**Kick-off: two-axis antenna positioner with mast**

A builder of anechoic chambers wants a positioner that it can fit into one customer's chamber after another. It turns a phone or an antenna about a vertical and a crossing horizontal axis while its radiation pattern is measured. With the mast off, the turntable alone must carry floor-standing equipment. We expect 25 a year.

**Targets**
- Turntable: 300 kg spread load, standing area at least 1,000 mm across, top no more than 160 mm above the floor.
- Mast: 10 kg, with its centre of mass up to 50 mm off the roll axis. The roll axis is 1,640 mm above the floor, level with the chamber's source antenna.
- Azimuth -200 to +400 degrees, roll 360 degrees, both up to 15 deg/s and within 0.5 degrees under load.
- Customers' holders have a 40 mm spigot and four M6 screws on a 130 mm circle. They put the device's centre 270 to 350 mm ahead of their mounting face, and it must sit on the azimuth axis.
- No metal higher than 550 mm. The customer's 435 mm absorbers stand on the turntable.
- A 200 N push on the mast, 1,555 mm above the floor, does no harm.
- Everything that stands or turns stays within 1,500 mm square, leads apart.
- Four people carry it in, in units of at most 100 kg.
- 110 to 230 V mains. Commands and stop come by optical fibre from outside. Electrical noise must not disturb measurements.
- Dry room, 15 to 30 °C.

**Cost:** €12,000 to build, without absorbers.

We have a general workshop for wood, plastics, sheet and machined metal, plus assembly and electronics benches. Subcontractors cover casting, moulding, forging, extrusion, gears, composites, coating and circuit boards.

**Design reasoning**

Two demands pull against each other. The turntable must be low and carry 300 kg; the mast must be tall and free of metal where it matters. I treat them as two units joined by a few screws, which also suits four people carrying them in and a buyer who sometimes wants the table alone.

**A table 140 mm high**

With the 300 kg, the disc, the mast, its payload and absorbers, the table's supports see about 390 kg, or 3.8 kN. My first idea is one central slewing ring and nothing else. But 100 kg near the rim then hangs about 345 mm outside a 410 mm ring. An 18 mm plywood strip 400 mm wide sags about 10 mm there (981 × 345³ / (3 × 7,000 × 194,400)). So eight fixed castors, wheels up, carry the 1,200 mm disc at 525 mm radius: 3.8 kN / 8 = 480 N each, against 200 kg rated; if only three touched, they would see 1.3 kN each. A galvanised track let into the disc gives them a hard path. The slewing ring stays, to centre the disc and take the drive's pull. Base 22, shim 2, castor 98 and disc 18 mm add up to 140 mm.

Torque: 3% rolling resistance gives 3,800 × 0.03 × 0.525 = 60 N m. A 300 kg disc-shaped load has 54 kg m², so reaching 15 deg/s in one second takes another 14 N m. I want at least twice the sum.

At 15 deg/s the table turns at 2.5 rpm and a 3,000 rpm servo needs 1,200:1. One worm stage does not give that, and a gearbox in the centre would block the leads to the mast. I put a small 80:1 worm gearbox near the rim, lying between base and disc, and a toothed belt from 22 to 330 teeth. The gearbox gives 13 N m rated and 20 at peak; × 15 × 0.9 makes 175 and 270 N m. Gearbox play is also divided by 15 at the table. The lower end of the drive shaft reaches 8 mm below the base's upper face, so the base has a 10 mm pocket.

A one-piece toothed wheel of 840 mm would be a costly blank and a large machining job. Instead a 4 mm laser-cut aluminium ring carries six routed PVC segments of 55 teeth, with 0.6 mm gaps for warm days. The ring sits on the slewing ring, so the belt can be fitted and tensioned before the disc covers it. Two jack screws draw the drive plate outward.

**Getting leads through 600 degrees**

A slip ring for mains plus a rotary joint for two fibres would eat into the €12,000. The travel is finite, so 1.7 m of lead lies in a flat spiral under the centre plate, between a drum on the table and a wall on the base. It bends rather than twists, and is free from -270 to +475 degrees. A geared cam switch ends the travel: 25 turns of the pulley become 31 at the switch through 84 and 68 teeth, inside its 50:1 range.

**A mast without metal**

A motor in the head would be the shortest drive, but it puts steel at 1.6 m. A shaft up the mast needs two pairs of bevel gears, each with play. An aramid-corded T5 belt running up inside the tube needs neither. Two 56-tooth pulleys stand 1,261.5 mm apart. The belt is 32 mm wide and its back lies 45 mm from the middle, so its edge is at √(45² + 16²) = 48 mm. A 110 mm tube with a 5 mm wall leaves 2 mm.

The tube's material follows from the belt. The set screws stretch the belt by 2.4 to 3.5 mm. A 1,037 mm PVC tube grows 1,037 × 70e-6 × 15 = 1.1 mm over the room's 15 K and lengthens both spans, which alone changes that stretch by 2.2 mm. Phenolic laminate grows roughly a third as much. The 200 N push acts 885 mm above the foot: 177 N m, plus 48 N m from the payload, over a section modulus of 41,400 mm³ gives 5.4 MPa, against a bending strength of some 80 MPa.

In the head, two all-ceramic bearings sit 85 mm apart in PVC plates. With the payload on the azimuth axis and the mast fully back, the front bearing takes 98 × (447.5 + 85) / 85 = 614 N, plus its share of the belt's pull. The laminate roll shaft is 40 mm at the flange and sees about 10 MPa at its 8 mm pin hole. The head's pulley halves, flange and rollers are acetal; its screws and pins are polyamide.

Off-balance torque is 98 N × 0.05 m = 4.9 N m. A stepper on the same size of worm gearbox gives 12 N m rated at the flange. Both worms hold without power, so there is no brake. No wire enters the head; a home sensor at the gearbox's output shaft sets zero.

**Setting the device on the axis**

The roll unit stands on a steel slide plate with two slots, clamped by four M8 screws. It slides 90 mm, which puts the flange face 265 to 355 mm from the azimuth axis. Six steel pillars lift the plate. That leaves room beneath for the handle and for leads that must follow the slide, but it raises the drive's metal to 468 mm. The 200 N push tips the plate with 248 N m; over the 230 mm between clamp pairs that is 540 N a screw. The rear pair of pillars only supports, through plastic glides.

**Noise, making and assembly**

Each unit has its own folded aluminium box with filter, supply, driver and control board. The sheet is left bare so that its seams conduct; tape shuts the corners and a gasket the lid. The table's box is a drawer that comes out between two castors. The stop command darkens the fibres, and a transistor on each board then drops the driver's enable.

At 25 a year no mould pays back. Plywood and PVC plates are routed or milled, round parts turned, brackets and boxes laser-cut and folded, and covers bent hot from ABS sheet. The PVC foot is bonded from plates; its sides and the tube's socket locate in 4 mm housings.

The base is built first: posts, slewing ring, drive, castors, belt ring, belt, box, then the disc. On the mast, the belt hangs from its upper pulley down the tube. The lower pulley halves enter through a window in the slide plate, and the lower shaft is pushed through them from the rear.

**Check against the brief**

- 300 kg: met on castor load; disc to be load-tested. Top at 140 mm: met. Standing area of 1,200 mm: missed as a clear surface, since with the mast and its sole off, the mast's leads come up through the centre plate, and equipment must clear them. The two dowels that locate the sole are glued into it and leave with it; in the disc they would stand 12 mm proud. The leads, once unplugged from the roll unit, must stow beneath a flush lid in the centre plate, where room for them and their plugs, clear of the spiral, has to be worked out.
- 10 kg at 50 mm off axis: met for torque, 4.9 against 12 N m. That the head's polyamide screws and PVC bearing seats carry it without creeping isn't shown; they need a long test under load.
- Roll axis at 1,640 mm, travel and 15 deg/s on both axes: met, with the axis 1,500 mm above the disc, the leads free past both ends of the azimuth travel, no wire to limit the roll, and servo and stepper at 3,000 and 200 rpm.
- Accuracy in azimuth: to be tested. In roll: missed at the full offset. I estimate 0.17 degrees of play plus 0.13 per N m, so 4.9 N m gives about 0.8. By that estimate the 0.5 degrees are used up at about 2.5 N m, or 10 kg at 25 mm, which has to be measured; heavier offsets need a counterweight. The positioner must bring an adjustable one without metal, for the full 4.9 N m, since balancing only the excess would leave no margin for my estimate. Its mass, arm and fixing have to be worked out, and front bearing and roll shaft must be checked with its weight added.
- Holders: met, 265 to 355 mm, four M6 on 130 mm, 40 mm recess.
- Metal below 550 mm: met, 468 mm. Absorbers: met, six rows of 435 mm stand on the disc in front of the roll unit and beside it.
- 200 N push: met in the tube; the bonded foot and the inserts in the disc are to be tested.
- 1,500 mm square: met. The slide plate's rear corners sweep 1,279 mm, which is beyond the disc.
- Units under 100 kg: estimated 84 and 36 kg, to be weighed. My own budget was 110 kg in all, and the estimate is some 10 kg over it.
- Mains and fibre: met, both supplies take 110 to 230 V and each unit has two fibres. Noise: to be tested.
- Dry room, 15 to 30 °C: to be tested, above all the mast belt's tension, since the PVC foot and head grow too.
- Cost: not costed; the sum must be set against the €12,000 before release. The lead spiral, bolted tooth segments, common gearbox size and absence of moulds serve it.

The azimuth belt is still open. At 270 N m it carries 270 / 0.42 = 643 N, so a span set to 320 N just goes slack and may jump teeth. The servo driver's current limit must come down until the gearbox gives no more than its rated 13 N m: at 175 N m the span keeps 320 - 175 / 0.42 / 2 = 112 N. One compromise remains: changing that belt means lifting the disc off. 
The gap at the rim is still open, and a hand in it can be crushed between castor and track. A fixed skirt on the base must close it, with a part that comes off for the drawer. I still have to work out how it passes the drawer's leads, which bend more than 20 mm outside the disc, the mast's leads, whose outer clip sits on the base right below the rim, and the jack screws, which end level with the rim, and how it leaves fingers room behind the handles.

The model that follows has no skirt, no counterweight and no stowage for the leads yet. I will not release it to you before the rim is closed, the top is clear, the counterweight is there, the servo's current limit is lowered, the cost is summed and the tests listed above are passed.

design.py (build123d, millimetres) builds the pieces and their assembly, and ends with product, the parts list, where each made piece names the folder of its shop programs. Its other words: bodies: what moves as one, the first standing still; joins: how the copies of a body hold; joints: a tree, each at 0 in the pose drawn; holds_by: the pair that keeps a setting, or hand, or load; stops: copies that meet at the end of a range; couples: gears, screws, belts and cables; cables: drawn only; order: each copy with the way it comes from, and how far; show: about six seconds of the product at work; prop: only held or worked on; in_place: wound, tied or threaded where it sits; carries: the load of its use; yearly: how many are made in a year; spec: the ratings, loads, sizes and flows of such a product; drives: what moves each axis; tools: tool points with their payload; unit: two parts of one bought reducer or screw. Part 1 of 4:

FILE: design.py
"""Roll-over-azimuth antenna positioner: a wooden turntable that carries a metal-free mast with a rolling flange."""

import math
from functools import cache

from build123d import *


UP = (Align.CENTER, Align.CENTER, Align.MIN)
DOWN = (Align.CENTER, Align.CENTER, Align.MAX)
ON_EDGE = (Align.CENTER, Align.MIN)
OVER = (180, 0, 0)
TO_FRONT, TO_REAR = (90, 0, 0), (-90, 0, 0)


def polar(radius, count, start=0):
    turns = [math.radians(start + k * 360 / count) for k in range(count)]
    return [(radius * math.cos(a), radius * math.sin(a)) for a in turns]


def mirrored(*points):
    return [(side * x, y) for x, y in points for side in (1, -1)]


def corners(x, y):
    return mirrored((x, y), (x, -y))


# Screws and fits
PITCH = {3: 0.5, 4: 0.7, 5: 0.8, 6: 1, 8: 1.25}
TAP_DRILL = {3: 2.5, 4: 3.3, 5: 4.2, 6: 5, 8: 6.8}
CLEAR = {3: 3.4, 4: 4.5, 5: 5.5, 6: 6.6, 8: 9}
SINK, WOOD_SINK = 2.24, 2  # head diameters of ISO 10642 and of wood screws, in screw diameters
PILOT = {3: 2.1, 4: 2.8, 4.2: 3, 5.5: 4}
LEAD_IN, SLIP, GLUE_GAP, PILOT_PLAY = 0.5, 0.03, 0.2, 0.3
PRESS, SEAT_PRESS, LIGHT_PRESS = 0.03, 0.08, 0.01  # interference on pins and the roll shaft, of bearings in PVC, and of bearings in metal
WASHER_T = 1.6
PLATE_CHAMFER, SHEET_CHAMFER = 0.5, 0.3  # on both faces of the cut plates that hands meet and that are too large to tumble

# Base plate, castors and handles
BASE_W, BASE_CUT, BASE_T = 1200, 210, 22
CASTORS, CASTOR_R, CASTOR_H, WHEEL_D, WHEEL_W = 8, 525, 98, 75, 32
CASTOR_SHIM_T = 2  # picked from 1 to 3 mm for each castor, to level it with the belt ring before the disc goes on
CASTOR_PLATE, CASTOR_T, CASTOR_HOLES = (85, 100), 2.5, corners(30, 40)
CASTOR_ANGLES = [(k + 0.5) * 360 / CASTORS for k in range(CASTORS)]
CASTOR_PLACES = [Rot(0, 0, a) * Pos(CASTOR_R, 0, BASE_T + CASTOR_SHIM_T) for a in CASTOR_ANGLES]
AXLE_Z = CASTOR_H - WHEEL_D / 2
HANDLE_R, HANDLE_SPAN, HANDLE_H = 620, 117, 48
HANDLE_PLACES = [Rot(0, 0, 45 + 90 * k) * Pos(0, HANDLE_R, BASE_T) for k in range(4)]

# Disc
DISC_D, DISC_T, OPENING_D = 1200, 18, 285
DISC_Z = BASE_T + CASTOR_SHIM_T + CASTOR_H
DISC_TOP = DISC_Z + DISC_T
TRACK_W, TRACK_T, INLAY_GAP = 50, 2, 0.5
CENTRE_D, CENTRE_T, CENTRE_REBATE_D, CENTRE_SCREWS = 320, 4, 324, polar(152, 4, 45)
GROMMET_Y, GROMMET_D = 85, 40

# Cable well: the roll unit's leads lie in a flat spiral between a drum on the table and a wall on the base
DRUM_D, DRUM_WALL, DRUM_H, DRUM_FLAT, DRUM_CLIP_Z = 90, 15, 112, 1, 70
DRUM_SCREWS, DRUM_THREAD = polar((DRUM_D - DRUM_WALL) / 2, 3, 60), 14
WELL_R, WELL_T, WELL_H, WELL_GROOVE, WELL_GAP, WELL_EXIT = 140, 4, 45, 5, 40, 35
CLIP_R, CLIP_SCREW_X, CLIP_ACCESS_D = 230, 22, 12
CLIPS = [(*polar(CLIP_R, 1, 30)[0], -60), (500, 340, -60)]
CLIP_ACCESS = (0, -math.hypot(CLIP_R, CLIP_SCREW_X))  # a hole in the disc, turned over the inner clip's screws

# Centre bearing on its posts
SLEW_BORE, SLEW_RACE, SLEW_D, SLEW_H, SLEW_STEP, SLEW_PILOT = 290, 352, 410, 30, 2, (364, 3)
BEARING_POSTS, SLEW_SCREWS, RING_SCREWS = polar(160, 6), polar(192, 6, 30), polar(192, 6)
RING_T, HEAD_POCKET = 4, (14.5, 5)
RING_Z = DISC_Z - RING_T
POST_TOP = RING_Z - SLEW_H - SLEW_STEP
POST_D, POST_H, POST_THREAD = 25, POST_TOP - BASE_T, 21

# Toothed belts; their pulleys have round-bottomed grooves with rounded mouths, and those for T5 have parallel flanks
HTD_8M = dict(name="HTD 8M", pitch=8, line=0.686, back=2.6, groove=(5.4, 3.6), mouth=0.9, flanks=False)  # for the H8M tooth of ISO 13050; may be bent backward round 85 mm
T5 = dict(name="T5", pitch=5, line=0.425, back=1, groove=(2.65, 1.95), mouth=0.3, flanks=True)  # zero-gap grooves, as wide as the root of a DIN 7721 tooth; may be bent backward round 30 mm


def tip_radius(teeth, profile):
    return teeth * profile["pitch"] / math.tau - profile["line"]


# Belt ring: a wheel on the slewing ring, with toothed segments under its rim; its broad rim and spokes keep the belt from dishing it
RING_TEETH, RING_RIM, RING_HUB_R, SPOKES, SPOKE_W, SPOKE_ROOT = 330, (260, 413), 215, 6, 180, 20
SEGMENTS, SEGMENT_T, SEGMENT_INNER_R, SEGMENT_LIP, SEGMENT_LIP_R, SEGMENT_GAP = 6, 25, 394, 3, 424, 0.6
SEGMENT_HOLES, SEGMENT_THREAD = [polar(404, 1, a)[0] for a in (-24, -8, 8, 24)], 14
SEGMENT_PLACES = [Rot(0, 0, (k + 0.5) * 360 / SEGMENTS) for k in range(SEGMENTS)]
DOG_R, DOG_ANGLE, DOG, DOG_SENSOR_Z = 350, 120, (10, 20), 105
HOME_BRACKET, HOME_BRACKET_T, HOME_BRACKET_R = (44, 42, 94), 3, 320  # width, foot, height
HOME_BRACKET_HOLES = mirrored((13, 28))

# Azimuth drive: servo, 80:1 worm, 15:1 belt
AZIMUTH_BELT_W, AZIMUTH_BELT_Z = 20, 97
# In the middle of its slots the plate stretches the endless belt of 350 teeth by 1.1 mm off the ring, to its working tension of 320 N; pushed in, it leaves it 5 mm slack.
DRIVE_Y, DRIVE_Z, DRIVE_TAKE_UP = 516, 80, 16
DRIVE_W, DRIVE_FRONT, DRIVE_REAR, PLATE_T = 282, -131, 64, 8
JACK_X, JACK_POST_Y, JACK_L = 128, 36, 30
DRIVE_POSTS, IDLERS = mirrored((JACK_X, JACK_POST_Y), (JACK_X, -91)), mirrored((85, -34))
DRIVE_POCKET, DRIVE_POCKET_AT, DRIVE_POCKET_CORNER = (112, 232, 10), (10, DRIVE_Y - 63), 12
DRIVE_TEETH, DRIVE_HUB, DRIVE_FLANGE, DRIVE_FACE, DRIVE_RECESS = 22, (25, 9.5), (62, 3), 22, (22, 6)
# A light spur pair turns the cam switch, 31 times over the table's travel
MODULE, BACKLASH, TAKE_OFF_TEETH, CAM_TEETH, SPUR_W = 1, 0.1, 84, 68, 4
CAM_ANGLE = 37 * 360 / TAKE_OFF_TEETH
CAM_SWITCH_XY = polar(MODULE * (TAKE_OFF_TEETH + CAM_TEETH) / 2, 1, CAM_ANGLE)[0]
CAM_PILOT_D, CAM_HOLES = 30, corners(22, 22)
CAM_GEAR_H = DRIVE_HUB[1] + SPUR_W
DRIVE_PULLEY_H = CAM_GEAR_H + DRIVE_FLANGE[1] + DRIVE_FACE
IDLER_D, IDLER_W, IDLER_RIM, IDLER_MOUTH_D = 100, 24, (106, 1.5), 28
IDLER_BEARING, STUD_FOOT, STUD_BORE = (12, 32, 10), (18, 14), 6.1
IDLER_SEAT = (IDLER_W + IDLER_BEARING[2]) / 2
HUB_WAY_D, SHIM_D, SHIM_T = 30, 82, 3
FENCE_T, FENCE_BEND, FENCE_PLAY, FENCE_WING, FENCE_H = 3, 3, 0.5, 179, 45
FENCE_DROP, FENCE_SCREW_X, FENCE_THREAD = 6, 72, 10

# Worm gearbox of size 030, the same on both axes
WORM_RATIO, WORM_CENTRES, GEAR_FACE, GEAR_INPUT = 80, 30, 29, 55
GEAR_PILOT_D, GEAR_PCD, GEAR_THREAD, QUILL = 55, 65, 11, (-31.5, 31.5)
GEAR_HOLES = polar(GEAR_PCD / 2, 4, 45)
GEAR_DROP = GEAR_FACE + SHIM_T
SHAFT_D, SHAFT_THREAD = 14, 14
KEYWAY = {5: (3, 2.3), 6: (3.5, 2.8)}  # DIN 6885: depth in the shaft and in the hub, by the key's width
SHAFT_HEAD = (18, 2.5)
DRIVE_SHAFT_L = QUILL[1] - QUILL[0] + DRIVE_PULLEY_H - DRIVE_RECESS[1] - 0.5
DRIVE_KEY, CAM_KEY = (5, 80, 52), (5, 12, 6)  # width, length, middle along the shaft
SERVO = dict(size=60, length=110, flange=8, pilot=50, holes=polar(35, 4, 45), shaft=(11, 30))
STEPPER = dict(size=56.4, length=76, flange=5, pilot=38.1, holes=corners(23.57, 23.57), shaft=(8, 21))  # NEMA 23

# Stand of the roll unit
SOLE, SOLE_T, SOLE_FRONT, SOLE_CORNER, SOLE_NOTCH_R = (600, 500), 18, 50, 100, 165  # within the disc's rim, and clear of the centre plate
SOLE_DOWELS, DOWEL_D, DOWEL_DEPTH = mirrored((190, 240)), 8, 13
INSERT_D, INSERT_L, INSERT_HOLE = 12, 13, 10.5
# The pillars lift the roll unit, so its metal reaches 470 mm above the floor.
SLIDE_W, SLIDE_FRONT, SLIDE_REAR, SLIDE_TOP, SLIDE_CORNER = 500, 40, 505, 315, 20
SLOT_X, SLOT_W, SLIDE_TRAVEL = 228, 9, 90
PILLAR_Y = (165, 395)
REST_Y = 480  # a third pair of pillars stays behind the roll unit's centre of mass at the end of its travel
CLAMPS, RESTS = mirrored(*[(SLOT_X, y) for y in PILLAR_Y]), mirrored((SLOT_X, REST_Y))
PILLARS = CLAMPS + RESTS
BAR, BAR_Y, BAR_BOLT_Y = (410, 30), 297, (115, 432)  # steel bars under the sole carry the pillars
SOLE_BOLTS = mirrored(*[(SLOT_X, y) for y in BAR_BOLT_Y])
PILLAR_D, PILLAR_THREAD, BIG_WASHER_T = 14, 20, 2
PILLAR_FLATS = (12, 12)  # across and long
PILLAR_Z = DISC_TOP + PLATE_T
PILLAR_H = SLIDE_TOP - PLATE_T - BIG_WASHER_T - PILLAR_Z
SLIDE_HANDLE_Y = 492  # under the plate, where a pull does not cock it
EARTH_SCREW = (SLOT_X, 470)  # takes the chamber's bonding strap
SERVICE_WINDOW, GUARD, GUARD_T, GUARD_SCREWS = (110, 108), (124, 140), 2, corners(40, 62)

# Mast
MAST_Y, ROLL_Z = 400, DISC_TOP + 1500
PVC_T, FOOT_W, FOOT_H, HOUSING = 20, 170, 355, 4
FOOT_FRONT = MAST_Y - FOOT_W / 2
GUSSET_Y = MAST_Y + 60
FOOT_INSIDE = FOOT_W - 2 * PVC_T
SIDE_W = GUSSET_Y + HOUSING - FOOT_FRONT
SIDE_Y = FOOT_FRONT + SIDE_W / 2
GUSSET_W, GUSSET_TOP, GUSSET_KNEE = 400, 180, 255
SIDE_BOLTS, GUSSET_BOLTS, FOOT_THREAD = (-50, 50), (-150, 150), 26
SOCKET_Z, SOCKET_DEPTH = 175, 12
TUBE_D, TUBE_WALL = 110, 5
TUBE_Z = SLIDE_TOP + SOCKET_Z + PVC_T - SOCKET_DEPTH
COLLAR_D, COLLAR_H, SEAT_D, SEAT_T = 120, 40, 180, 20
MAST_PIN_D, FOOT_PIN_Z, COLLAR_PIN_Z = 6, 215, 20  # from the rear, they clock the tube in foot and collar

# Head
HEAD_W, HEAD_L, HEAD_DROP, HEAD_RISE, HEAD_CORNER, HOOD_T = 146, 110, 85, 50, 48, 2
HEAD_Z = ROLL_Z - HEAD_DROP
TUBE_L = HEAD_Z - SEAT_T - TUBE_Z
HEAD_GAP = HEAD_L - 2 * PVC_T
HEAD_PLATE_Y = (HEAD_L - PVC_T) / 2
HEAD_SCREW_X = 54
HEAD_DOWEL_X, HEAD_DOWEL, HEAD_DOWEL_SLIP_D = 40, (5, 16), 5.1
HOOD_SCREW_Z, HOOD_THREAD = 32, 10
ROLLER_Z, ROLLER_SLOT, ROLLER_SLOT_W = 25, (38, 58), 8.5
ROLLER_X = (57, -38)  # the left roller is set inward and tensions the belt, the right one trims it
ROLLER_JACKS = (12, 30)  # set screws under the hood push the rollers in, and keep them there
ROLLER_D, ROLLER_L, ROLLER_AXLE_D, ROLLER_PLAY, ROLLER_THREAD = 30, 69, 16, 0.2, 23
ROLL_BEARING, BEARING_MOUTH_D = (40, 68, 15), 60
ROLL_SEAT_D = ROLL_BEARING[1] - SEAT_PRESS
FLANGE_D, FLANGE_T, FLANGE_EDGE, FLANGE_AHEAD, FLANGE_RECESS = 155, 16, 2, 135, 18
FLANGE_HOLES = polar(65, 4, 45)
FLANGE_HUB_D, FLANGE_L, FLANGE_PIN = 70, 76, 50
ROLL_SHAFT_D, FLANGE_PIN_D, PULLEY_PIN_D = 45, 8, 6
NOSE_D = ROLL_BEARING[0] - 2 * SLIP
ROLL_SHAFT_NOSE = FLANGE_AHEAD - FLANGE_RECESS

# Roll drive: stepper, 80:1 worm, 1:1 belt
# The belt of 2805 mm is 2 mm slack with both rollers out; their set screws hold it stretched by 2.4 to 3.5 mm.
ROLL_TEETH, ROLL_FACE, ROLL_RIM, ROLL_BELT_W, ROLL_CENTRES = 56, 17, (94, 3), 32, 1261.5
ROLL_WAIST = 2  # the teeth of each half end so far short of the middle, where the slim cutter of their grooves reaches
HEAD_HUB_D, LOWER_HUB_D, ROLL_HUB_L = 62, 40, 14
HUB_MIDDLE = ROLL_FACE + ROLL_RIM[1] + ROLL_HUB_L / 2
LOWER_Z = ROLL_Z - ROLL_CENTRES
LOWER_AXIS = LOWER_Z - SLIDE_TOP
ROLL_GEAR_Y = 212
COUPLING, COUPLING_BORE = (50, 60), 22  # diameter and length; depth of each bore
GEAR_COLLAR, GEAR_SHAFT_Y = (18, 3), ROLL_GEAR_Y + QUILL[0] + 0.5
COUPLING_Y = ROLL_GEAR_Y + QUILL[1] + GEAR_COLLAR[1]
GEAR_STEPS = [y - GEAR_SHAFT_Y for y in (COUPLING_Y - GEAR_COLLAR[1], COUPLING_Y, COUPLING_Y + COUPLING_BORE - 0.5)]
LOWER_SHAFT_D, FRONT_BEARING, TAIL_BEARING, FRONT_MOUTH_D = 20, (20, 42, 12), (15, 32, 9), 36
FRONT_SEAT_D, TAIL_SEAT_D = FRONT_BEARING[1] - SEAT_PRESS, TAIL_BEARING[0] + LIGHT_PRESS
LOWER_SHAFT_Y = COUPLING_Y + COUPLING[1] - COUPLING_BORE + 0.5
LOWER_STEPS = [y - LOWER_SHAFT_Y for y in (COUPLING_Y + COUPLING[1], GUSSET_Y + 2, GUSSET_Y + 2 + TAIL_BEARING[2])]
GEAR_KEY, PULLEY_KEY = (5, 40, 40), (6, 63, MAST_Y - LOWER_SHAFT_Y)
COUPLING_KEYS = [(5, 16, (GEAR_STEPS[1] + GEAR_STEPS[2]) / 2), (5, 16, LOWER_STEPS[0] / 2)]
CAP_D, CAP_FLANGE, CAP_SEAT, CAP_RELIEF, CAP_HOLES = 40, (70, 5), 11.5, (26, 15), polar(28, 4, 45)
SHAFT_WAY_D = 24
BRACKET_W, BRACKET_T, BRACKET_BEND, BRACKET_L, BRACKET_LEGS = 90, 4, 4, 96, (105, 49)
BRACKET_Y = ROLL_GEAR_Y + GEAR_FACE + BRACKET_T - BRACKET_L / 2
BRACKET_SCREWS = corners(30, 22)
SENSOR_DROP, SENSOR_GAP = 30, 1
FLAG_D, FLAG_FINGER, FLAG_T = 22, (12, 36), 2

# Drive cover and absorbers
COVER_FRONT, COVER_T, COVER_BEND, COVER_H, COVER_TOP_T = 55, 4, 8, 184, 6
COVER_REAR = GUSSET_Y + PVC_T
WINDOW, WINDOW_CORNER, WINDOW_X, WINDOW_Z = (70, 82), 3, 79, 94
COVER_SCREW_Y, COVER_SCREW_Z, COVER_THREAD = (150, GUSSET_Y + PVC_T / 2), 20, 12
CLEAT, CLEAT_SCREWS, CLEAT_THREAD = (80, 32), (-25, 25), 14
CLEAT_X = (GUSSET_W - PVC_T) / 2
DECK, DECK_T = (620, 490), 60
DECK_Z = SLIDE_TOP + COVER_H + COVER_TOP_T
PYRAMID_W, PYRAMID_H, PYRAMID_FOOT, PYRAMID_TIP = 150, 435, 35, 4
ABSORBER_ROWS = {3: [(10, -495, 0), (-390, 130, 90)], 4: [(10, -45, 0), (395, 44, 90)], 5: [(10, -345, 0), (-65, -195, 0)]}

# Shielded boxes, with their panels at -y
BOX_T, BOX_BEND, LID_LIP, LID_PLAY, LID_SCREW_DROP = 1.5, 1.5, 16, 1, 10
GASKET_T, GASKET_W, TAPE_T, TAPE_LEG = 1.5, 10, 0.2, 10  # the lid's lips squeeze the gasket to their play
FITTING_D, COUPLER_D, STUD_D, STANDOFF_D, STANDOFF_H, CLINCH_D = 12, 6.35, 4, 4.2, 8, 4.2
BOARD, BOARD_T, BOARD_HOLE_D, BOARD_HOLES = (70, 100), 1.6, 3.2, corners(30, 45)
PORTS = dict(supply=(-12, 43), driver=(28, 12), switch=(-28, 12), home=(-28, -12), send=(-9, -40), receive=(9, -40))
# Bought units: plate, case, terminal and the holes in the ears. The supplies have the sizes of a UHP-350 and a UHP-200.
UNITS = dict(
    servo_supply=((62, 220), (62, 176, 31), (8, 10), [(22, 104), (-22, -104)]),
    stepper_supply=((55, 194), (55, 150, 26), (8, 10), [(20, 91), (-20, -91)]),
    driver=((75, 118), (50, 96, 34), (12, 20), [(0, 55), (0, -55)]),
    filter=((45, 70), (45, 42, 29), (8, 8), [(0, 30), (0, -30)]),
)
SLED_AT, SLED_TONGUE, SLED_BOLTS = Location((-372, 0, BASE_T), (0, 0, -90)), 50, [(-52, -192), (76, -192)]
TABLE_BOX = dict(
    size=(220, 320, 62), place=SLED_AT * Pos(0, 0, BOX_T), units=dict(supply="servo_supply", driver="driver", filter="filter"),
    inlet=(88, 27), switch=(64, 27), fuse=(42, 27), fibres=[(5, 27), (22, 27)], sockets=[(-64, 27), (-88, 27), (-40, 27), (-16, 27)],
    supply=(75, 45, 0), driver=(-68, 45, 0), filter=(68, -90, -90), board=(7, -10, 0), earth=(96, -126),
    screws=[(25, 145), (-95, 145), (-95, -70), (-10, -115)], screw_d=4.5,
)
ROLL_BOX_Y = 187
ROLL_BOX = dict(
    size=(300, 248, 150), place=Location((0, ROLL_BOX_Y, SLIDE_TOP)), units=dict(supply="stepper_supply", driver="driver", filter="filter"),
    inlet=(62, 117), switch=(60, 72), fuse=(92, 67), fibres=[(100, 113), (100, 95)], sockets=[],
    supply=(115, 15, 0), driver=(-85, -80, 90), filter=(60, -78, 0), board=(-100, 62, 0), earth=(105, -105),
    screws=[(-125, -15), (65, 100)], screw_d=5.5,
)
BOXES = (TABLE_BOX, ROLL_BOX)


# ---- Features that many pieces share

def spots(place, points):
    """Where points of a placed part lie, seen from above."""
    return [tuple((place * Pos(*p)).position)[:2] for p in points]


def shifted(points, dx=0, dy=0):
    return [(x + dx, y + dy) for x, y in points]


def flat(x, y, turn, z=0):
    return Location((x, y, z), (0, 0, turn))


def level(z, points):
    return Locations(*[(x, y, z) for x, y in points])


def underside(points):
    return Locations(*[Location((x, y, 0), OVER) for x, y in points])


def tapped(d, depth):
    """A blind thread, with three pitches of drilled hole under it."""
    Hole(d / 2, depth)
    Hole(TAP_DRILL[d] / 2, depth + 3 * PITCH[d])


def sunk(d, head=SINK):
    CounterSinkHole(CLEAR[d] / 2, head * d / 2, counter_sink_angle=90)


def rim(builder, diameter, z):
    """The round edge of that diameter at that height."""
    return [e for e in builder.edges().filter_by(GeomType.CIRCLE) if abs(e.radius - diameter / 2) < 1e-3 and abs(e.arc_center.Z - z) < 1e-3]


def barrel(diameter, z0, z1, mode=Mode.ADD):
    with Locations((0, 0, z0)):
        Cylinder(diameter / 2, z1 - z0, align=UP, mode=mode)


def block(x, y, z0, size, mode=Mode.ADD):
    with Locations((x, y, z0)):
        Box(*size, align=UP, mode=mode)


def grooves(teeth, profile, count):
    """The grooves beside count teeth, which lie evenly about +X."""
    width, depth = profile["groove"]
    with BuildSketch() as cuts:
        with PolarLocations(tip_radius(teeth, profile), min(count + 1, teeth), -180 * (count | 1) / teeth, 360 * min(count + 1, teeth) / teeth):
            if profile["flanks"]:
                SlotOverall(2 * depth, width)
            else:
                with Locations((width / 2 - depth, 0)):
                    Circle(width / 2)
    return cuts.sketch


def toothed(teeth, profile, segments=1):
    """The outline of a pulley, or of one of the belt ring's segments, with a tooth on +X."""
    tip = tip_radius(teeth, profile)
    with BuildSketch() as outline:
        if segments > 1:
            add(segment_outline(tip))
        else:
            Circle(tip)
        add(grooves(teeth, profile, teeth // segments), mode=Mode.SUBTRACT)
        fillet(outline.vertices().filter_by(lambda v: math.hypot(v.X, v.Y) > tip - 0.01 and abs(v.Y) > 0.01), profile["mouth"])
    return outline.sketch


def spur(teeth):
    """The outline of an involute gear of 20 degrees, with a tooth on +X."""
    pitch = MODULE * teeth / 2
    involute = lambda r: math.tan(a := math.acos(pitch * math.cos(math.radians(20)) / r)) - a
    half = lambda r: math.degrees((math.pi * MODULE / 2 - BACKLASH) / (2 * pitch) + involute(pitch) - involute(r))
    root, tip, step = pitch - 1.25 * MODULE, pitch + MODULE, 360 / teeth
    flank = [(r, half(r)) for r in (root, pitch, tip)]
    arcs = [[(r, -a) for r, a in flank], [(tip, -half(tip)), (tip, 0), flank[2]], flank[::-1], [flank[0], (root, step / 2), (root, step - half(root))]]
    edges = [Edge.make_three_point_arc(*[polar(r, 1, a + k * step)[0] for r, a in arc]) for k in range(teeth) for arc in arcs]
    return Face(Wire(edges))


def shaft_keyway(diameter, key):
    """A keyseat on the +X side of a shaft along Z."""
    width, length, middle = key
    with BuildSketch(Plane.YZ.offset(diameter / 2 - KEYWAY[width][0])) as seat:
        with Locations((0, middle)):
            SlotOverall(length, width, rotation=90)
    extrude(seat.sketch, amount=width, mode=Mode.SUBTRACT)


def hub_keyway(bore, width, z0, z1):
    reach = bore / 2 + KEYWAY[width][1]
    block(reach / 2, 0, z0, (reach, width, z1 - z0), Mode.SUBTRACT)


def cross_hole(z, diameter):
    with Locations(Location((0, 0, z), (0, 90, 0))):
        Hole(diameter / 2)


def channel(width, height, t, bend):
    """The section of a folded U that stands on y = 0."""
    with BuildSketch() as section:
        Rectangle(width, height, align=ON_EDGE)
        fillet(section.vertices().group_by(Axis.Y)[0], bend + t)
        with Locations((0, t)):
            RectangleRounded(width - 2 * t, 2 * height, bend, align=ON_EDGE, mode=Mode.SUBTRACT)
    return section.sketch


def folded_tray(width, length, height):
    """A floor with four walls folded up from it."""
    extrude(Plane.XZ * channel(width, height, BOX_T, BOX_BEND), amount=length / 2 - BOX_T - BOX_BEND, both=True)
    extrude(Plane.YZ * channel(length, height, BOX_T, BOX_BEND), amount=width / 2 - BOX_T - BOX_BEND, both=True)


# ---- Turntable

DRIVE_AT = Pos(0, DRIVE_Y, DRIVE_Z)
HOME_BRACKET_AT = Rot(0, 0, DOG_ANGLE - 90) * Pos(0, HOME_BRACKET_R, BASE_T)
POSTS = BEARING_POSTS + spots(DRIVE_AT, DRIVE_POSTS)
CASTOR_SCREWS = [p for place in CASTOR_PLACES for p in spots(place, CASTOR_HOLES)]
HANDLE_SCREWS = [p for place in HANDLE_PLACES for p in spots(place, mirrored((HANDLE_SPAN / 2, 0)))]
SLED_INSERTS = spots(SLED_AT, SLED_BOLTS)
CLIP_SCREWS = [p for clip in CLIPS for p in spots(flat(*clip), mirrored((CLIP_SCREW_X, 0)))]
HOME_BRACKET_SCREWS = spots(HOME_BRACKET_AT, HOME_BRACKET_HOLES)
SEGMENT_SCREWS = [p for place in SEGMENT_PLACES for p in spots(place, SEGMENT_HOLES)]
DOG_XY = polar(DOG_R, 1, DOG_ANGLE)[0]
WELL_GROOVE_R = (WELL_R - GLUE_GAP, WELL_R + WELL_T + GLUE_GAP)


def make_base_plate():
    with BuildPart() as plate:
        with BuildSketch() as outline:
            Rectangle(BASE_W, BASE_W)
            chamfer(outline.vertices(), BASE_CUT)
        extrude(amount=BASE_T)
        with underside(POSTS):
            sunk(8)
        with underside(HANDLE_SCREWS):
            sunk(6)
        with Locations(*CASTOR_SCREWS):
            Hole(PILOT[5.5] / 2)
        with Locations(*CLIP_SCREWS, *HOME_BRACKET_SCREWS):
            Hole(PILOT[4.2] / 2)
        with Locations(*SLED_INSERTS):
            Hole(INSERT_HOLE / 2)
        with BuildSketch(Plane.XY.offset(BASE_T)):
            with Locations(DRIVE_POCKET_AT):
                RectangleRounded(*DRIVE_POCKET[:2], DRIVE_POCKET_CORNER)
        extrude(amount=-DRIVE_POCKET[2], mode=Mode.SUBTRACT)
        with BuildSketch(Plane.XY.offset(BASE_T)):
            Circle(WELL_GROOVE_R[1])
            Circle(WELL_GROOVE_R[0], mode=Mode.SUBTRACT)
        extrude(amount=-WELL_GROOVE, mode=Mode.SUBTRACT)
    return plate.part


def make_castor_shim():
    with BuildPart() as shim:
        with BuildSketch():
            RectangleRounded(*CASTOR_PLATE, 8)
            with Locations(*CASTOR_HOLES):
                Circle(CLEAR[6] / 2, mode=Mode.SUBTRACT)
        extrude(amount=CASTOR_SHIM_T)
    return shim.part


def make_disc():
    with BuildPart() as disc:
        with BuildSketch():
            Circle(DISC_D / 2)
            Circle(OPENING_D / 2, mode=Mode.SUBTRACT)
        extrude(amount=DISC_T)
        with BuildSketch():
            Circle(CASTOR_R + TRACK_W / 2 + INLAY_GAP)
            Circle(CASTOR_R - TRACK_W / 2 - INLAY_GAP, mode=Mode.SUBTRACT)
        extrude(amount=TRACK_T, mode=Mode.SUBTRACT)
        barrel(CENTRE_REBATE_D, DISC_T - CENTRE_T, DISC_T, Mode.SUBTRACT)
        with level(DISC_T, SLEW_SCREWS):
            sunk(8)
        with underside(RING_SCREWS):
            Hole(HEAD_POCKET[0] / 2, HEAD_POCKET[1])
        with Locations(CLIP_ACCESS):
            Hole(CLIP_ACCESS_D / 2)
        with Locations(*CENTRE_SCREWS):
            Hole(PILOT[3] / 2)
        with Locations(*SOLE_BOLTS):
            Hole(INSERT_HOLE / 2)
        with level(DISC_T, SOLE_DOWELS):
            Hole(DOWEL_D / 2, DOWEL_DEPTH)
    return disc.part


def make_track():
    """The steel ring that runs on the castors, let into the underside of the disc."""
    with BuildPart() as track:
        with BuildSketch():
            Circle(CASTOR_R + TRACK_W / 2)
            Circle(CASTOR_R - TRACK_W / 2, mode=Mode.SUBTRACT)
        extrude(amount=TRACK_T)
    return track.part


def make_belt_ring():
    """Sits on the slewing ring's pilot, so that the drive is built and tensioned before the disc goes on."""
    with BuildSketch() as windows:
        Circle(RING_RIM[0])
        Circle(RING_HUB_R, mode=Mode.SUBTRACT)
        with PolarLocations(0, SPOKES):
            Rectangle(RING_RIM[1], SPOKE_W, align=(Align.MIN, Align.CENTER), mode=Mode.SUBTRACT)
        fillet(windows.vertices(), SPOKE_ROOT)
    with BuildPart() as ring:
        with BuildSketch():
            Circle(RING_RIM[1])
            Circle((SLEW_PILOT[0] + PILOT_PLAY) / 2, mode=Mode.SUBTRACT)
            add(windows.sketch, mode=Mode.SUBTRACT)
        extrude(amount=RING_T)
        with Locations(*RING_SCREWS, *SLEW_SCREWS):
            Hole(CLEAR[8] / 2)
        with level(RING_T, [*SEGMENT_SCREWS, DOG_XY]):
            sunk(4)
    return ring.part


def segment_outline(radius):
    """One segment's share of the rim, less the gap in which it grows when warm."""
    half = math.pi / SEGMENTS
    apex = SEGMENT_GAP / 2 / math.sin(half)
    with BuildSketch() as outline:
        Circle(radius)
        Circle(SEGMENT_INNER_R, mode=Mode.SUBTRACT)
        Polygon((apex, 0), (apex + radius, -radius * math.tan(half)), (apex + radius, radius * math.tan(half)), align=None, mode=Mode.INTERSECT)
    return outline.sketch


@cache
def make_tooth_segment():
    """Its origin is on the azimuth axis; the lip under the teeth carries the belt."""
    with BuildPart() as segment:
        extrude(segment_outline(SEGMENT_LIP_R), amount=SEGMENT_LIP)
        extrude(toothed(RING_TEETH, HTD_8M, SEGMENTS), amount=SEGMENT_T, dir=(0, 0, 1))
        with level(SEGMENT_T, SEGMENT_HOLES):
            tapped(4, SEGMENT_THREAD)
    return segment.part


def make_home_bracket():
    """Holds the azimuth's home sensor against the dog under the belt ring."""
    width, foot, height = HOME_BRACKET
    with BuildPart() as bracket:
        extrude(Plane.YZ * Pos(foot, 0) * channel(2 * foot, height, HOME_BRACKET_T, HOME_BRACKET_T), amount=width / 2, both=True)
        block(0, 2 * foot, 0, (width, 2 * foot, height), Mode.SUBTRACT)
        with Locations(*HOME_BRACKET_HOLES):
            Hole(CLEAR[4] / 2)
        with Locations(Location((0, 0, DOG_SENSOR_Z - BASE_T), TO_FRONT)):
            Hole(CLEAR[8] / 2, HOME_BRACKET_T)
    return bracket.part


def make_well_wall():
    """Keeps the spiral of leads off the posts; drawn lying, as it is rolled."""
    with BuildPart() as wall:
        with BuildSketch():
            Rectangle(WELL_T, WELL_H, align=(Align.MIN, Align.MIN))
        revolve(axis=Axis((WELL_R + WELL_T, 0, 0), (0, 1, 0)), revolution_arc=360 - WELL_GAP)
    return wall.part


DRUM_FACE = DRUM_D / 2 - DRUM_FLAT
DRUM_CLIP_HOLES = [(DRUM_FACE, 0, DRUM_CLIP_Z + side * CLIP_SCREW_X) for side in (1, -1)]


def make_cable_drum():
    """Hangs under the centre plate. The leads are clamped to its flat, and wind on it."""
    with BuildPart() as drum:
        barrel(DRUM_D, 0, DRUM_H)
        Hole(DRUM_D / 2 - DRUM_WALL)
        block(DRUM_D / 2, 0, 0, (2 * DRUM_FLAT, DRUM_D, DRUM_H), Mode.SUBTRACT)
        with level(DRUM_H, DRUM_SCREWS):
            tapped(4, DRUM_THREAD)
        with Locations(*[Location(p, (0, 90, 0)) for p in DRUM_CLIP_HOLES]):
            Hole(TAP_DRILL[4] / 2, DRUM_WALL + 2)
    return drum.part


def make_centre_plate():
    with BuildPart() as plate:
        barrel(CENTRE_D, 0, CENTRE_T)
        chamfer(plate.edges().filter_by(GeomType.CIRCLE), PLATE_CHAMFER)
        with Locations((0, GROMMET_Y)):
            Hole(GROMMET_D / 2)
        with level(CENTRE_T, CENTRE_SCREWS):
            sunk(3, WOOD_SINK)
        with level(CENTRE_T, DRUM_SCREWS):
            sunk(4)
    return plate.part


def spacer(diameter, height, thread):
    """A round bar with an M8 thread in each end."""
    with BuildPart() as bar:
        barrel(diameter, 0, height)
        chamfer(bar.edges().filter_by(GeomType.CIRCLE), LEAD_IN)
        with Locations((0, 0, height), Location((0, 0, 0), OVER)):
            tapped(8, thread)
    return bar.part


def make_post():
    return spacer(POST_D, POST_H, POST_THREAD)


def make_drive_post():
    return spacer(POST_D, DRIVE_Z - BASE_T, POST_THREAD)


JACK_THREAD = DRIVE_REAR - JACK_POST_Y - DRIVE_TAKE_UP / 2


def make_drive_plate():
    """Carries gearbox, cam switch and idlers, and shuts the belt's nips from below. Two jack screws in its rear edge push on the bolts, and draw it outward."""
    with BuildPart() as plate:
        with BuildSketch():
            with Locations((0, DRIVE_FRONT)):
                RectangleRounded(DRIVE_W, DRIVE_REAR - DRIVE_FRONT, 5, align=ON_EDGE)
            with Locations(*DRIVE_POSTS):
                SlotCenterToCenter(DRIVE_TAKE_UP, CLEAR[8], rotation=90, mode=Mode.SUBTRACT)
            Circle(HUB_WAY_D / 2, mode=Mode.SUBTRACT)
            with Locations(CAM_SWITCH_XY):
                Circle((CAM_PILOT_D + PILOT_PLAY) / 2, mode=Mode.SUBTRACT)
        extrude(amount=PLATE_T)
        with level(PLATE_T, GEAR_HOLES):
            sunk(6)
        with level(PLATE_T, shifted(CAM_HOLES, *CAM_SWITCH_XY)):
            sunk(5)
        with Locations(*IDLERS):
            Hole(6 / 2)
        with Locations(*[Location((x, y, PLATE_T / 2), TO_REAR) for x, y in mirrored((FENCE_SCREW_X, DRIVE_REAR))]):
            tapped(4, FENCE_THREAD)
        with Locations(*[Location((x, y, PLATE_T / 2), TO_REAR) for x, y in mirrored((JACK_X, DRIVE_REAR))]):
            Hole(5 / 2, JACK_THREAD)
    return plate.part


def make_gearbox_shim():
    """Lies round the gearbox's spigot, and keeps the servo clear of the drive plate."""
    with BuildPart() as shim:
        with BuildSketch():
            Circle(SHIM_D / 2)
            Circle((GEAR_PILOT_D + PILOT_PLAY) / 2, mode=Mode.SUBTRACT)
            with PolarLocations(GEAR_PILOT_D / 2, len(GEAR_HOLES), 45):
                SlotCenterToCenter(GEAR_PCD - GEAR_PILOT_D, CLEAR[6], mode=Mode.SUBTRACT)
        extrude(amount=SHIM_T)
    return shim.part


FENCE_W = DRIVE_W + 2 * (FENCE_T + FENCE_PLAY)
FENCE_SCREWS, FENCE_JACK_WAYS = [mirrored((x, FENCE_DROP + PLATE_T / 2 - FENCE_H / 2)) for x in (FENCE_SCREW_X, JACK_X)]


def make_drive_fence():
    """Its wings end 4 mm from the belt where that meets the ring, so that every nip lies inside; drawn on its back, as it is folded."""
    with BuildPart() as fence:
        extrude(Plane.XZ * channel(FENCE_W, FENCE_WING, FENCE_T, FENCE_BEND), amount=FENCE_H / 2, both=True)
        with Locations(*FENCE_SCREWS):
            Hole(CLEAR[4] / 2, FENCE_T)
        with Locations(*FENCE_JACK_WAYS):
            Hole(CLEAR[6] / 2, FENCE_T)
    return fence.part


def make_drive_shaft():
    with BuildPart() as shaft:
        barrel(SHAFT_HEAD[0], -SHAFT_HEAD[1], 0)
        barrel(SHAFT_D - SLIP, 0, DRIVE_SHAFT_L)
        chamfer(rim(shaft, SHAFT_D - SLIP, DRIVE_SHAFT_L) + rim(shaft, SHAFT_HEAD[0], -SHAFT_HEAD[1]), LEAD_IN)
        with Locations((0, 0, DRIVE_SHAFT_L)):
            tapped(5, SHAFT_THREAD)
        shaft_keyway(SHAFT_D, DRIVE_KEY)
    return shaft.part


def make_drive_pulley():
    """With the take-off gear for the cam switch under its flange."""
    root = CAM_GEAR_H + DRIVE_FLANGE[1]
    with BuildPart() as pulley:
        barrel(DRIVE_HUB[0], 0, DRIVE_HUB[1])
        extrude(Pos(0, 0, DRIVE_HUB[1]) * spur(TAKE_OFF_TEETH), amount=SPUR_W, dir=(0, 0, 1))
        barrel(DRIVE_FLANGE[0], CAM_GEAR_H, root)
        extrude(Pos(0, 0, root) * toothed(DRIVE_TEETH, HTD_8M), amount=DRIVE_FACE)
        with Locations((0, 0, DRIVE_PULLEY_H)):
            CounterBoreHole(SHAFT_D / 2, DRIVE_RECESS[0] / 2, DRIVE_RECESS[1])
        chamfer(rim(pulley, SHAFT_D, 0) + rim(pulley, DRIVE_HUB[0], 0), LEAD_IN)
        hub_keyway(SHAFT_D, DRIVE_KEY[0], 0, DRIVE_PULLEY_H)
    return pulley.part


def make_cam_gear():
    with BuildPart() as gear:
        barrel(DRIVE_HUB[0], 0, DRIVE_HUB[1])
        extrude(Pos(0, 0, DRIVE_HUB[1]) * spur(CAM_TEETH), amount=SPUR_W, dir=(0, 0, 1))
        Hole(SHAFT_D / 2)
        chamfer(rim(gear, SHAFT_D, 0) + rim(gear, DRIVE_HUB[0], 0), LEAD_IN)
        hub_keyway(SHAFT_D, CAM_KEY[0], 0, CAM_GEAR_H)
    return gear.part


def make_idler():
    with BuildPart() as roller:
        barrel(IDLER_D, 0, IDLER_W)
        barrel(IDLER_RIM[0], 0, IDLER_RIM[1])
        barrel(IDLER_RIM[0], IDLER_W - IDLER_RIM[1], IDLER_W)
        with underside([(0, 0)]):
            CounterBoreHole(IDLER_MOUTH_D / 2, (IDLER_BEARING[1] - LIGHT_PRESS) / 2, IDLER_SEAT)
        chamfer(rim(roller, IDLER_BEARING[1] - LIGHT_PRESS, 0), LEAD_IN)
    return roller.part


STUD_H = STUD_FOOT[1] + IDLER_BEARING[2] - 0.2


def make_idler_stud():
    with BuildPart() as stud:
        barrel(STUD_FOOT[0], 0, STUD_FOOT[1])
        barrel(IDLER_BEARING[0], STUD_FOOT[1], STUD_H)
        chamfer(rim(stud, IDLER_BEARING[0], STUD_H), LEAD_IN)
        Hole(STUD_BORE / 2)
    return stud.part


# ---- Shielded boxes and their board

def studs(box):
    return [p for role, name in box["units"].items() for p in spots(flat(*box[role]), UNITS[name][3])] + [box["earth"]]


def standoffs(box):
    return spots(flat(*box["board"]), BOARD_HOLES)


def fittings(box):
    return [box["inlet"], box["switch"], box["fuse"], *box["sockets"]]


def lid_top(box):
    return box["size"][2] + BOX_BEND + BOX_T


def lid_screws(box):
    """Along the side walls: y and z."""
    return mirrored((box["size"][1] / 2 - 40, lid_top(box) - LID_SCREW_DROP))


def lid_size(box):
    return *[side + 2 * (BOX_T + LID_PLAY) for side in box["size"][:2]], LID_LIP


def shield_box(box, floor_screws, rear_holes=()):
    """Copper tape shuts its corner slits, and a conductive gasket the seam to its lid."""
    width, length, height = box["size"]
    with BuildPart() as tray:
        folded_tray(width, length, height)
        for d, points in ((STUD_D, studs(box)), (STANDOFF_D, standoffs(box)), (box["screw_d"], floor_screws)):
            with Locations(*points):
                Hole(d / 2, BOX_T)
        with BuildSketch(Plane.XZ.offset(length / 2)):
            with Locations(*fittings(box)):
                Circle((FITTING_D + PILOT_PLAY) / 2)
            with Locations(*box["fibres"]):
                Circle(CLEAR[6] / 2)
        extrude(amount=-BOX_T, mode=Mode.SUBTRACT)
        with BuildSketch(Plane.YZ):
            with Locations(*lid_screws(box)):
                Circle(CLINCH_D / 2)
        extrude(amount=width, both=True, mode=Mode.SUBTRACT)
        for x, z in rear_holes:
            with Locations(Location((x, length / 2, z), TO_REAR)):
                Hole(SHAFT_WAY_D / 2, BOX_T)
    return tray.part


def shield_lid(box):
    """Drawn on its back, as it is folded."""
    with BuildPart() as lid:
        folded_tray(*lid_size(box))
        with BuildSketch(Plane.YZ):
            with Locations(*[(y, LID_SCREW_DROP) for y, _ in lid_screws(box)]):
                Circle(CLEAR[3] / 2)
        extrude(amount=box["size"][0], both=True, mode=Mode.SUBTRACT)
    return lid.part


ROLL_BOX_HOLES = ROLL_BOX["screws"] + shifted(BRACKET_SCREWS, 0, BRACKET_Y - ROLL_BOX_Y)


def sled_outline():
    width, length, _ = TABLE_BOX["size"]
    with BuildSketch() as outline:
        with Locations((0, -SLED_TONGUE / 2)):
            RectangleRounded(width, length + SLED_TONGUE, 6)
    return outline.sketch


def make_box_sled():
    """Carries the turntable's box. With its plugs undone and the two bolts in its tongue out, it is drawn out between two castors."""
    with BuildPart() as sled:
        extrude(sled_outline(), amount=BOX_T)
        chamfer(sled.faces().filter_by(Plane.XY).edges(), SHEET_CHAMFER)
        for d, points in ((STUD_D, TABLE_BOX["screws"]), (CLEAR[8], SLED_BOLTS)):
            with Locations(*points):
                Hole(d / 2)
    return sled.part


def make_table_box():
    return shield_box(TABLE_BOX, TABLE_BOX["screws"])


def make_table_lid():
    return shield_lid(TABLE_BOX)


def make_roll_box():
    return shield_box(ROLL_BOX, ROLL_BOX_HOLES, [(0, LOWER_AXIS)])


def make_roll_lid():
    return shield_lid(ROLL_BOX)


def make_control_board():
    """Turns the commands on the fibre into step, direction and enable, and reads the switches."""
    with BuildPart() as board:
        with BuildSketch():
            Rectangle(*BOARD)
            with Locations(*BOARD_HOLES):
                Circle(BOARD_HOLE_D / 2, mode=Mode.SUBTRACT)
        extrude(amount=BOARD_T)
    return board.part


# ---- Stand of the roll unit; sole and slide plate have their origin on the azimuth axis

FOOT_BOLTS = mirrored(*[((FOOT_W - PVC_T) / 2, SIDE_Y + y) for y in SIDE_BOLTS]) + [(x, GUSSET_Y + PVC_T / 2) for x in GUSSET_BOLTS]
CLEAT_BOLTS = mirrored(*[(CLEAT_X, COVER_SCREW_Y[0] + y) for y in CLEAT_SCREWS])
BRACKET_BOLTS = shifted(BRACKET_SCREWS, 0, BRACKET_Y)
GUARD_BOLTS = shifted(GUARD_SCREWS, 0, MAST_Y)
SLIDE_HANDLE_SCREWS = mirrored((HANDLE_SPAN / 2, SLIDE_HANDLE_Y))
ROLL_BOX_BOLTS = shifted(ROLL_BOX["screws"], 0, ROLL_BOX_Y)


def bar_recess(x):
    return Pos(x, BAR_Y) * SlotOverall(BAR[0] + 2 * INLAY_GAP, BAR[1] + 2 * INLAY_GAP, rotation=90)


def make_sole():
    recesses = [bar_recess(x) for x in (SLOT_X, -SLOT_X)]
    with BuildPart() as sole:
        with BuildSketch() as outline:
            with Locations((0, SOLE_FRONT)):
                Rectangle(*SOLE, align=ON_EDGE)
            fillet(outline.vertices().group_by(Axis.Y)[-1], SOLE_CORNER)
            Circle(SOLE_NOTCH_R, mode=Mode.SUBTRACT)
        extrude(amount=SOLE_T)
        for recess in recesses:
            extrude(recess, amount=PLATE_T, mode=Mode.SUBTRACT)
        with Locations(*PILLARS):
            Hole((PILLAR_D + INLAY_GAP) / 2)
        with Locations(*SOLE_BOLTS):
            Hole(CLEAR[8] / 2)
        with underside(SOLE_DOWELS):
            Hole(DOWEL_D / 2, DOWEL_DEPTH)
    return sole.part


BAR_PILLARS = [(0, y - BAR_Y) for y in (*PILLAR_Y, REST_Y)]


def make_pillar_bar():
    """The pillars are screwed to it steel on steel, so that no wood lies in their joints."""
    with BuildPart() as bar:
        with BuildSketch():
            SlotOverall(*BAR, rotation=90)
            with Locations(*[(0, y - BAR_Y) for y in BAR_BOLT_Y]):
                Circle(CLEAR[8] / 2, mode=Mode.SUBTRACT)
        extrude(amount=PLATE_T)
        with underside(BAR_PILLARS):
            sunk(8)
    return bar.part


def make_pillar():
    """A spanner on its flats holds it while the clamp screw is turned."""
    across, length = PILLAR_FLATS
    with BuildPart() as pillar:
        add(spacer(PILLAR_D, PILLAR_H, PILLAR_THREAD))
        for x, y in mirrored((across, 0)):
            block(x, y, PILLAR_H - length, (across, PILLAR_D, length), Mode.SUBTRACT)
    return pillar.part


def slide_outline():
    """The slide plate with its two slots and the service window."""
    slot_front, slot_rear = PILLAR_Y[0] - SLIDE_TRAVEL, PILLAR_Y[1]
    with BuildSketch() as outline:
        with Locations((0, SLIDE_FRONT)):
            RectangleRounded(SLIDE_W, SLIDE_REAR - SLIDE_FRONT, SLIDE_CORNER, align=ON_EDGE)
        with Locations(*mirrored((SLOT_X, (slot_front + slot_rear) / 2))):
            SlotOverall(slot_rear - slot_front + 8, SLOT_W, rotation=90, mode=Mode.SUBTRACT)
        with Locations((0, MAST_Y)):
            RectangleRounded(*SERVICE_WINDOW, 10, mode=Mode.SUBTRACT)
    return outline.sketch


def make_slide_plate():
    """Its slots set the mast's distance from the azimuth axis."""
    with BuildPart() as plate:
        extrude(slide_outline(), amount=PLATE_T)
        chamfer(plate.faces().filter_by(Plane.XY).edges(), PLATE_CHAMFER)
        for d, points in ((CLEAR[8], FOOT_BOLTS), (CLEAR[5], CLEAT_BOLTS), (CLEAR[4], BRACKET_BOLTS), (5, ROLL_BOX_BOLTS + GUARD_BOLTS), (6, [EARTH_SCREW])):
            with Locations(*points):
                Hole(d / 2)
        with level(PLATE_T, SLIDE_HANDLE_SCREWS):
            sunk(6)
    return plate.part


def make_belt_guard():
    """Shuts the window through which the lower pulley and its belt go in"""
    with BuildPart() as guard:
        with BuildSketch():
            RectangleRounded(*GUARD, 8)
            with Locations(*GUARD_SCREWS):
                Circle(CLEAR[5] / 2, mode=Mode.SUBTRACT)
        extrude(amount=GUARD_T)
    return guard.part


# ---- Roll drive

BRACKET_AXIS = LOWER_AXIS - BOX_T


def make_gearbox_bracket():
    """The tall leg carries the gearbox, the short one the home sensor."""
    with BuildPart() as bracket:
        extrude(Plane.YZ * channel(BRACKET_L, BRACKET_LEGS[0], BRACKET_T, BRACKET_BEND), amount=BRACKET_W / 2, both=True)
        block(0, -BRACKET_L / 2, BRACKET_LEGS[1], (BRACKET_W, BRACKET_L, BRACKET_LEGS[0]), Mode.SUBTRACT)
        with BuildSketch(Plane.XZ.offset(-BRACKET_L / 2)):
            with Locations((0, BRACKET_AXIS)):
                Circle((GEAR_PILOT_D + PILOT_PLAY) / 2)
                with Locations(*GEAR_HOLES):
                    Circle(CLEAR[6] / 2)
        extrude(amount=BRACKET_T, mode=Mode.SUBTRACT)
        with Locations(Location((0, -BRACKET_L / 2, BRACKET_AXIS - SENSOR_DROP), TO_FRONT)):
            Hole(CLEAR[8] / 2, BRACKET_T)
        with Locations(*BRACKET_SCREWS):
            Hole(4 / 2, BRACKET_T)
    return bracket.part


def make_gear_shaft():
    """From the gearbox's quill to the coupling; the home flag draws its collar against the quill."""
    journal, collar, stub = GEAR_STEPS
    with BuildPart() as shaft:
        barrel(SHAFT_D - SLIP, 0, stub)
        barrel(GEAR_COLLAR[0], journal, collar)
        chamfer(rim(shaft, SHAFT_D - SLIP, 0) + rim(shaft, SHAFT_D - SLIP, stub), LEAD_IN)
        with underside([(0, 0)]):
            tapped(5, SHAFT_THREAD)
        shaft_keyway(SHAFT_D, GEAR_KEY)
        shaft_keyway(SHAFT_D, COUPLING_KEYS[0])
    return shaft.part


def make_lower_shaft():
    """Runs in two bearings in the foot. An Oldham coupling takes up its offset from the gearbox."""
    stub, body, tail = LOWER_STEPS
    with BuildPart() as shaft:
        barrel(SHAFT_D - SLIP, 0, stub)
        barrel(LOWER_SHAFT_D - SLIP, stub, body)
        barrel(TAIL_SEAT_D, body, tail)
        chamfer(rim(shaft, SHAFT_D - SLIP, 0) + rim(shaft, TAIL_SEAT_D, tail), LEAD_IN)
        chamfer(rim(shaft, LOWER_SHAFT_D - SLIP, stub), 2 * LEAD_IN)
        shaft_keyway(SHAFT_D, COUPLING_KEYS[1])
        shaft_keyway(LOWER_SHAFT_D, PULLEY_KEY)
    return shaft.part


def roll_pulley(hub_d, bore):
    """One half, with teeth, rim and hub below z = 0. Two stand face to face, with their teeth in line, so that the belt has a rim at each edge."""
    back = -ROLL_FACE - ROLL_RIM[1]
    barrel(hub_d, -ROLL_WAIST, 0)
    extrude(Pos(0, 0, -ROLL_FACE) * toothed(ROLL_TEETH, T5), amount=ROLL_FACE - ROLL_WAIST, dir=(0, 0, 1))
    barrel(ROLL_RIM[0], back, -ROLL_FACE)
    barrel(hub_d, back - ROLL_HUB_L, back)
    Hole(bore / 2)
    return back - ROLL_HUB_L

@cache
def make_lower_pulley():
    with BuildPart() as pulley:
        end = roll_pulley(LOWER_HUB_D, LOWER_SHAFT_D)
        chamfer(rim(pulley, LOWER_SHAFT_D, 0) + rim(pulley, LOWER_SHAFT_D, end) + rim(pulley, LOWER_HUB_D, end), LEAD_IN)
        hub_keyway(LOWER_SHAFT_D, PULLEY_KEY[0], end, 0)
        with Locations(Location((LOWER_HUB_D / 2, 0, -HUB_MIDDLE), (0, 90, 0))):
            Hole(6 / 2, LOWER_HUB_D / 2)
    return pulley.part


def make_bearing_cap():
    with BuildPart() as cap:
        barrel(CAP_D - 2 * SLIP, 0, PVC_T)
        barrel(CAP_FLANGE[0], PVC_T, PVC_T + CAP_FLANGE[1])
        with underside([(0, 0)]):
            Hole(TAIL_BEARING[1] / 2, CAP_SEAT)
            Hole(CAP_RELIEF[0] / 2, CAP_RELIEF[1])
        chamfer(rim(cap, CAP_D - 2 * SLIP, 0) + rim(cap, TAIL_BEARING[1], 0) + rim(cap, CAP_FLANGE[0], PVC_T + CAP_FLANGE[1]), LEAD_IN)
        with Locations(*CAP_HOLES):
            Hole(CLEAR[5] / 2)
    return cap.part


def make_home_flag():
    """Also the washer that holds the gear shaft in the gearbox."""
    with BuildPart() as flag:
        with BuildSketch() as outline:
            Circle(FLAG_D / 2)
            Rectangle(FLAG_FINGER[1], FLAG_FINGER[0], align=(Align.MIN, Align.CENTER))
            fillet(outline.vertices().filter_by(lambda v: v.X > 0 and abs(v.Y) > 1), 2)
            Circle(CLEAR[5] / 2, mode=Mode.SUBTRACT)
        extrude(amount=FLAG_T)
    return flag.part


# ---- Foot and mast; the upright plates lie flat here, with y as their height

def foot_threads(places, d, depth):
    with Locations(*[Location((x, 0, PVC_T / 2), TO_FRONT) for x in places]):
        tapped(d, depth)


def make_gusset_plate():
    with BuildPart() as plate:
        with BuildSketch():
            half = [(GUSSET_W / 2, 0), (GUSSET_W / 2, GUSSET_KNEE), (GUSSET_TOP / 2, FOOT_H)]
            Polygon(*half, *[(-x, y) for x, y in reversed(half)], align=None)
        extrude(amount=PVC_T)
        for x, y in mirrored(((FOOT_W - PVC_T) / 2, FOOT_H / 2)):
            block(x, y, PVC_T - HOUSING, (PVC_T + GLUE_GAP, FOOT_H, HOUSING), Mode.SUBTRACT)
        with Locations((0, LOWER_AXIS)):
            Hole(CAP_D / 2)
            with Locations(*CAP_HOLES):
                Hole(5 / 2)
        with Locations((0, FOOT_PIN_Z)):
            Hole((MAST_PIN_D - PRESS) / 2)
        foot_threads(GUSSET_BOLTS, 8, FOOT_THREAD)
        with Locations(*[Location((side * GUSSET_W / 2, COVER_SCREW_Z, PVC_T / 2), (0, side * 90, 0)) for side in (1, -1)]):
            tapped(5, COVER_THREAD)
    return plate.part


def make_foot_side():
    with BuildPart() as plate:
        block(0, FOOT_H / 2, 0, (SIDE_W, FOOT_H, PVC_T))
        block(0, SOCKET_Z + (PVC_T + GLUE_GAP) / 2, PVC_T - HOUSING, (SIDE_W, PVC_T + GLUE_GAP, HOUSING), Mode.SUBTRACT)
        foot_threads(SIDE_BOLTS, 8, FOOT_THREAD)
    return plate.part


def make_foot_front():
    """The seat of the lower shaft's front bearing opens to the inside."""
    with BuildPart() as plate:
        block(0, (FOOT_H - PVC_T) / 2, 0, (FOOT_INSIDE, FOOT_H - PVC_T, PVC_T))
        with Locations((0, LOWER_AXIS, PVC_T)):
            CounterBoreHole(FRONT_MOUTH_D / 2, FRONT_SEAT_D / 2, FRONT_BEARING[2])
        chamfer(rim(plate, FRONT_SEAT_D, PVC_T), LEAD_IN)
    return plate.part


def make_foot_top():
    with BuildPart() as plate:
        block(0, (FOOT_FRONT + GUSSET_Y) / 2 - MAST_Y, 0, (FOOT_INSIDE, GUSSET_Y - FOOT_FRONT, PVC_T))
        Hole((TUBE_D + GLUE_GAP) / 2)
        chamfer(rim(plate, TUBE_D + GLUE_GAP, PVC_T), LEAD_IN)
    return plate.part


def make_tube_socket():
    with BuildPart() as plate:
        block(0, (FOOT_FRONT + PVC_T + GUSSET_Y) / 2 - MAST_Y, 0, (FOOT_INSIDE + 2 * HOUSING, GUSSET_Y - FOOT_FRONT - PVC_T, PVC_T))
        with Locations((0, 0, PVC_T)):
            CounterBoreHole(TUBE_D / 2 - TUBE_WALL, (TUBE_D + GLUE_GAP) / 2, SOCKET_DEPTH)
        chamfer(rim(plate, TUBE_D + GLUE_GAP, PVC_T), LEAD_IN)
    return plate.part


TUBE_PINS = (SLIDE_TOP + FOOT_PIN_Z - TUBE_Z, TUBE_L - COLLAR_H + COLLAR_PIN_Z)


def make_mast_tube():
    """Its two pin holes are reamed in line, and set the head square to the foot."""
    with BuildPart() as tube:
        with BuildSketch():
            Circle(TUBE_D / 2)
            Circle(TUBE_D / 2 - TUBE_WALL, mode=Mode.SUBTRACT)
        extrude(amount=TUBE_L)
        with Locations(*[Location((0, TUBE_D / 2, z), TO_REAR) for z in TUBE_PINS]):
            Hole(MAST_PIN_D / 2, 2 * TUBE_WALL)
    return tube.part


HEAD_SCREWS, HEAD_DOWELS = corners(HEAD_SCREW_X, HEAD_PLATE_Y), corners(HEAD_DOWEL_X, HEAD_PLATE_Y)
HEAD_DOWEL_DEPTH = HEAD_DOWEL[1] / 2 + 1


def make_collar():
    """Sleeve and round seat of the head, in one."""
    with BuildPart() as collar:
        barrel(COLLAR_D, 0, COLLAR_H)
        barrel(SEAT_D, COLLAR_H, COLLAR_H + SEAT_T)
        with underside([(0, 0)]):
            CounterBoreHole(TUBE_D / 2 - TUBE_WALL, (TUBE_D + GLUE_GAP) / 2, COLLAR_H)
        chamfer(rim(collar, TUBE_D + GLUE_GAP, 0) + rim(collar, COLLAR_D, 0) + rim(collar, SEAT_D, COLLAR_H) + rim(collar, SEAT_D, COLLAR_H + SEAT_T), 1)
        with Locations(*HEAD_SCREWS):
            Hole(CLEAR[6] / 2)
        with level(COLLAR_H + SEAT_T, HEAD_DOWELS):
            Hole((HEAD_DOWEL[0] - PRESS) / 2, HEAD_DOWEL_DEPTH)
        with Locations(Location((0, COLLAR_D / 2, COLLAR_PIN_Z), TO_REAR)):
            Hole((MAST_PIN_D - PRESS) / 2, 2 * TUBE_WALL)
    return collar.part
